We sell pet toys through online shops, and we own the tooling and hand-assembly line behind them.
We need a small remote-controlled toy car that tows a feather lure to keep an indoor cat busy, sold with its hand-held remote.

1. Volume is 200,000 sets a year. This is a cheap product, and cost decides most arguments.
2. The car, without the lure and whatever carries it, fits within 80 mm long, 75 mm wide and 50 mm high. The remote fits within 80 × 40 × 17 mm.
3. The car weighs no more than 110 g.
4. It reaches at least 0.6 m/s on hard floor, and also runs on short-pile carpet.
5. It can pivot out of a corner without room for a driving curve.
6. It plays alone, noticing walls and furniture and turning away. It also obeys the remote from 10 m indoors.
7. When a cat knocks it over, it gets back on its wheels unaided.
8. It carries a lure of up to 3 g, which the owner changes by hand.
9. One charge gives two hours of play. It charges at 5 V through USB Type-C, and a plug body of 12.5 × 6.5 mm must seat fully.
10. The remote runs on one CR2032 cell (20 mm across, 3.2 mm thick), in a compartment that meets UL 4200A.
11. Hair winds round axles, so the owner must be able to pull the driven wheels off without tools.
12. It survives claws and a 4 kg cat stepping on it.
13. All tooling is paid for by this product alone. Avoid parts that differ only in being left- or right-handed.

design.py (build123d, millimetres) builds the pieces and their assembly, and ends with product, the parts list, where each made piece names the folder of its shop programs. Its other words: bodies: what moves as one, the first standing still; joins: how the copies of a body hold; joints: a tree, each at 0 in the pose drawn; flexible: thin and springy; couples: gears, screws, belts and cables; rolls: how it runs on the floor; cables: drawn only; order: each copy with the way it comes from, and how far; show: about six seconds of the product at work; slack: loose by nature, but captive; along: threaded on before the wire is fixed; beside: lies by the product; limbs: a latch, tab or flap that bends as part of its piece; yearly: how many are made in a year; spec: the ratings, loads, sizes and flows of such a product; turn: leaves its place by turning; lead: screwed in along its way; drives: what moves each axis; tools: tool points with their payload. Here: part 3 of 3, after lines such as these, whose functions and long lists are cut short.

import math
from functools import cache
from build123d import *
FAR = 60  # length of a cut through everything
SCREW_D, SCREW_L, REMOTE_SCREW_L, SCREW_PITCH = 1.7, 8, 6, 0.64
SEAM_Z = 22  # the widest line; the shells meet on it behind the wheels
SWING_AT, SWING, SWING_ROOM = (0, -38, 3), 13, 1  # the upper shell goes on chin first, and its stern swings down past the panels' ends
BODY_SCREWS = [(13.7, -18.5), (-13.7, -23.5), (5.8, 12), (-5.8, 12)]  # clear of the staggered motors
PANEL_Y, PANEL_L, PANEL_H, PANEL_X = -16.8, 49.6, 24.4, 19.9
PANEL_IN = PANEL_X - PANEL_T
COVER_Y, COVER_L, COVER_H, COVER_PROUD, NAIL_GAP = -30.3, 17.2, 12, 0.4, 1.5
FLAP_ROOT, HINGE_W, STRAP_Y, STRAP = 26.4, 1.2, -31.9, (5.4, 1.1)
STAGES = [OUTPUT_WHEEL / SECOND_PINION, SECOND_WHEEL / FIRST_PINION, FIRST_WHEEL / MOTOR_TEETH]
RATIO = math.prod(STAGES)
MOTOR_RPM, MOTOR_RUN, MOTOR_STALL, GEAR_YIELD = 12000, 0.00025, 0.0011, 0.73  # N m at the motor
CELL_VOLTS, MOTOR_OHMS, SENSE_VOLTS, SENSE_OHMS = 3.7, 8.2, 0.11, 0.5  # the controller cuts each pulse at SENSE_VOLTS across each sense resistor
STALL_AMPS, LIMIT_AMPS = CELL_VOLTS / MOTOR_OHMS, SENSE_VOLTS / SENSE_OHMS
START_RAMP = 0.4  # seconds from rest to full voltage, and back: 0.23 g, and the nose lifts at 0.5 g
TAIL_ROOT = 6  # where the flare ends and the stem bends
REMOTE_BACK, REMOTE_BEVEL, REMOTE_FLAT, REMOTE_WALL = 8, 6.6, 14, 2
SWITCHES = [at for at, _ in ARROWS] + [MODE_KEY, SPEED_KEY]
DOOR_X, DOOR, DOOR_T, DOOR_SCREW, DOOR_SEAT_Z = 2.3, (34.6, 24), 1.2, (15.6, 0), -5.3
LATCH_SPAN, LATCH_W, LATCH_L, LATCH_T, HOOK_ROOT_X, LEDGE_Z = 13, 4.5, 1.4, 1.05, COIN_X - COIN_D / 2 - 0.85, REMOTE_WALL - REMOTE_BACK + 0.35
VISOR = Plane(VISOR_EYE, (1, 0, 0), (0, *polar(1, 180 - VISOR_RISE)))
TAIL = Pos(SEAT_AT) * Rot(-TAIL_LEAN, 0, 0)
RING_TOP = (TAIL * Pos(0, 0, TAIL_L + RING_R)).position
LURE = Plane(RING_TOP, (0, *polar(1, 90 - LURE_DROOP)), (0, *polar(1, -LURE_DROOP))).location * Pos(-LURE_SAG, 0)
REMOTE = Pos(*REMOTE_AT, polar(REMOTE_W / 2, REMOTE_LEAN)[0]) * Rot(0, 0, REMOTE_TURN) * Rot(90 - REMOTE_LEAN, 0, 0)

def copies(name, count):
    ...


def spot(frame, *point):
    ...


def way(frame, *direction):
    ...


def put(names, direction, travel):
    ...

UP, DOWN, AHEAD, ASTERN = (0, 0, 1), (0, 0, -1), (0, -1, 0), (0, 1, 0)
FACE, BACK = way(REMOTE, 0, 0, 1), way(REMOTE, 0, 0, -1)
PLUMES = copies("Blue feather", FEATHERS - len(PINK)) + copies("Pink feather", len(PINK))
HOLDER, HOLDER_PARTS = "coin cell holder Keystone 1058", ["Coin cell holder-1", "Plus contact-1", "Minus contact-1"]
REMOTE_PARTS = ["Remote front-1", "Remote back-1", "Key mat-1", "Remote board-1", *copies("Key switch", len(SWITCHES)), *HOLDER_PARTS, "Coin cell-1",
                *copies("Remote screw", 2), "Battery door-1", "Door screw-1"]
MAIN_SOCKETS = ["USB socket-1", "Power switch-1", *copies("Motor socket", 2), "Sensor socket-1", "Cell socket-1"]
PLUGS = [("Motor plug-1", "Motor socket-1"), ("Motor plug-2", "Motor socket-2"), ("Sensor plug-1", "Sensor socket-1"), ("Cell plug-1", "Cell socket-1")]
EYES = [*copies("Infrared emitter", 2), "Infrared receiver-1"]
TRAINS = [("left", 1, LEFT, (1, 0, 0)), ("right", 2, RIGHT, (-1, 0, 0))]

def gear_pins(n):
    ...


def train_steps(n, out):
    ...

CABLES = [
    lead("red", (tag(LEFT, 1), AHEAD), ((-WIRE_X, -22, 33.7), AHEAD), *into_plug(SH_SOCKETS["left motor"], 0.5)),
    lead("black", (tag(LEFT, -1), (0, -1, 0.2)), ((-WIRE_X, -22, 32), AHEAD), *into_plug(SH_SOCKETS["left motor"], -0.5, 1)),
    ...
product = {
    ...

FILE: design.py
    "couples": [{"follows": f"{side} {follower}", "drive": f"{side} {driver}", "ratio": -ratio, "between": [f"{a}-{n}", f"{b}-{n}"]}
                for side, n, _, _ in TRAINS for (follower, driver, a, b), ratio in zip(
                    (("second gear", "wheel", "Second gear", "Output gear"), ("first gear", "second gear", "First gear", "Second gear"), ("rotor", "first gear", "Pinion", "First gear")), STAGES)],
    "drives": [{"joint": f"{side} wheel", "by": [f"Motor-{n}", f"Motor rotor-{n}"], "rated": round(MOTOR_RUN * RATIO * GEAR_YIELD, 4),
                "peak": round(MOTOR_STALL * LIMIT_AMPS / STALL_AMPS * RATIO * GEAR_YIELD, 4), "speed": round(MOTOR_RPM / RATIO * 6),
                "ramp_seconds": START_RAMP, "brake": False} for side, n, _, _ in TRAINS],
    "tools": [{"on": "Tail-1", "at": list(RING_TOP), "payload_kg": 0.003}],  # the heaviest lure
    "rolls": {"along": list(AHEAD), "wheels": [["left wheel", "Tyre-1"], ["right wheel", "Tyre-2"], ["nose roller", "Nose roller-1"]]},
    # Flap and stem bend along their length, the stem sideways too; the power key and the remote's keys sink 0.4 on their silicone skins
    "limbs": [{"name": "port flap", "of": "Port cover-1", "box": [[PANEL_IN - 1, COVER_Y - COVER_L, SEAM_Z - COVER_H], [PANEL_X + 1, COVER_Y + COVER_L, FLAP_ROOT - HINGE_W / 2]],
               "at": [PANEL_X + COVER_PROUD, COVER_Y, FLAP_ROOT - HINGE_W / 2], "axis": [0, -1, 0], "range": [0, 150]},
              {"name": "stem", "of": "Tail-1", "box": [[-FAR / 4, -FAR / 4, TAIL_ROOT], [FAR / 4, FAR / 4, FAR]], "at": spot(TAIL, 0, 0, TAIL_ROOT), "axis": [1, 0, 0], "range": [-45, 60]}],
    "beside": REMOTE_PARTS,
    "cables": CABLES,
    # The leads are soldered to the motors and the sensor board before these go in, the cell's are pushed into their clip before the board comes, and the gears are greased before their covers go on
    "order": [
        *[step for _, n, _, out in TRAINS for step in (
            {"group": f"motor {n}", "steps": [{"put": [f"Motor-{n}", f"Motor rotor-{n}"]}, put(f"Pinion-{n}", out, 6)]},
            {"group": f"case {n}", "steps": [{"put": [f"Gear case-{n}"]}, put(gear_pins(n), out, 6)]},
            {"group": f"axle {n}", "steps": [{"put": [f"Half shaft-{n}"]}, put(f"Output gear-{n}", out, 24)]})],
        {"group": "drive", "steps": [
            {"put": ["@case 1"]}, put("@motor 1", (-1, 0, 0), 22), put("@motor 2", (-1, 0, 0), 22), put("@case 2", (-1, 0, 0), 22),
            *train_steps(1, (1, 0, 0)), *train_steps(2, (-1, 0, 0)), put("Left panel-1", (1, 0, 0), 16), put("Right panel-1", (-1, 0, 0), 16)]},
        {"group": "nose wheel", "steps": [{"put": ["Nose holder-1"]}, put("Nose roller-1", DOWN, 14), put("Nose pin-1", (-1, 0, 0), 12)]},
        {"group": "main board", "steps": [{"put": ["Main board-1"]}, put(MAIN_SOCKETS, UP, 8)]},
        {"group": "sensor", "steps": [{"put": ["Sensor board-1"]}, put(EYES, AHEAD, 8), put("Eye hood-1", AHEAD, 8)]},
        {"group": "cell", "steps": [{"put": ["Foam tape-1"]}, put("Pouch cell-1", UP, 10)]},
        {"group": "top", "steps": [{"put": ["Upper shell-1"]}, put("Visor-1", list(VISOR.z_dir), 20), put("Light guide-1", DOWN, 30)]},
        *[{"group": f"wheel {n}", "steps": [{"put": [f"Hub-{n}"]}, put(f"Tyre-{n}", out, 16), put(f"Wheel disc-{n}", [-v for v in out], 12)]} for _, n, _, out in TRAINS],
        {"group": "lure", "steps": [{"put": ["Lure cap-1"]}, *[put(plume, way(LURE, 0, 0, 1), 45) for plume in PLUMES]]},
        {"group": "remote board", "steps": [{"put": ["Remote board-1"]}, put(copies("Key switch", len(SWITCHES)), FACE, 6), put(HOLDER_PARTS, BACK, 8)]},
        {"put": ["Lower shell-1"]},
        put("@cell", UP, 30),
        put("@drive", UP, 35),
        {"put": ["@main board"], "path": [[-1, 0, 0], [0, 0, 25]]},
        put("Baffle-1", UP, 20),
        put(copies("Board screw", 2), UP, 20),
        put("@sensor", UP, 20),
        put([plug for plug, _ in PLUGS], UP, 15),
        put("Port cover-1", (1, 0, 0), 12),
        {"put": ["@top"], "turn": {"at": list(SWING_AT), "axis": [1, 0, 0], "angle": SWING}, "path": [[0, -14, 8], [0, 0, 35]]},
        put(copies("Body screw", len(BODY_SCREWS)), DOWN, 40),
        put("@nose wheel", DOWN, 16),
        *[put(f"@wheel {n}", out, 16) for _, n, _, out in TRAINS],
        put("Tail-1", UP, 14),
        put("@lure", way(LURE, 1, 0, -0.6), 12),
        {"group": "remote", "steps": [
            {"put": ["Remote front-1"]}, put("Key mat-1", BACK, 12), put("@remote board", BACK, 12), put("Remote back-1", BACK, 14),
            put(copies("Remote screw", 2), BACK, 16), put("Coin cell-1", BACK, 12),
            {"put": ["Battery door-1"], "turn": {"at": spot(REMOTE, DOOR_X - DOOR[0] / 2, 0, DOOR_T - REMOTE_BACK), "axis": way(REMOTE, 0, 1, 0), "angle": 7},
             "path": [way(REMOTE, LATCH_L + 0.3, 0, -0.2), way(REMOTE, 0, 0, -10)]},
            put("Door screw-1", BACK, 10) | {"lead": SCREW_PITCH, "at": spot(REMOTE, *DOOR_SCREW, 0)}]},
        put("@remote", UP, 40),
    ],
    "show": [{"move": {"roll": roll, "stem": stem, "lure.turn": lure}, "seconds": seconds} for roll, stem, lure, seconds in (
        (130, -22, 15, 1.2), (140, 32, -25, 0.5), (60, 12, 10, 0.9), (220, -25, 20, 1.3), (225, 30, -20, 0.5), (0, 0, 0, 1.8))],
    "spec": {"grams": 95, "volts": CELL_VOLTS, "run_hours": 2},
}
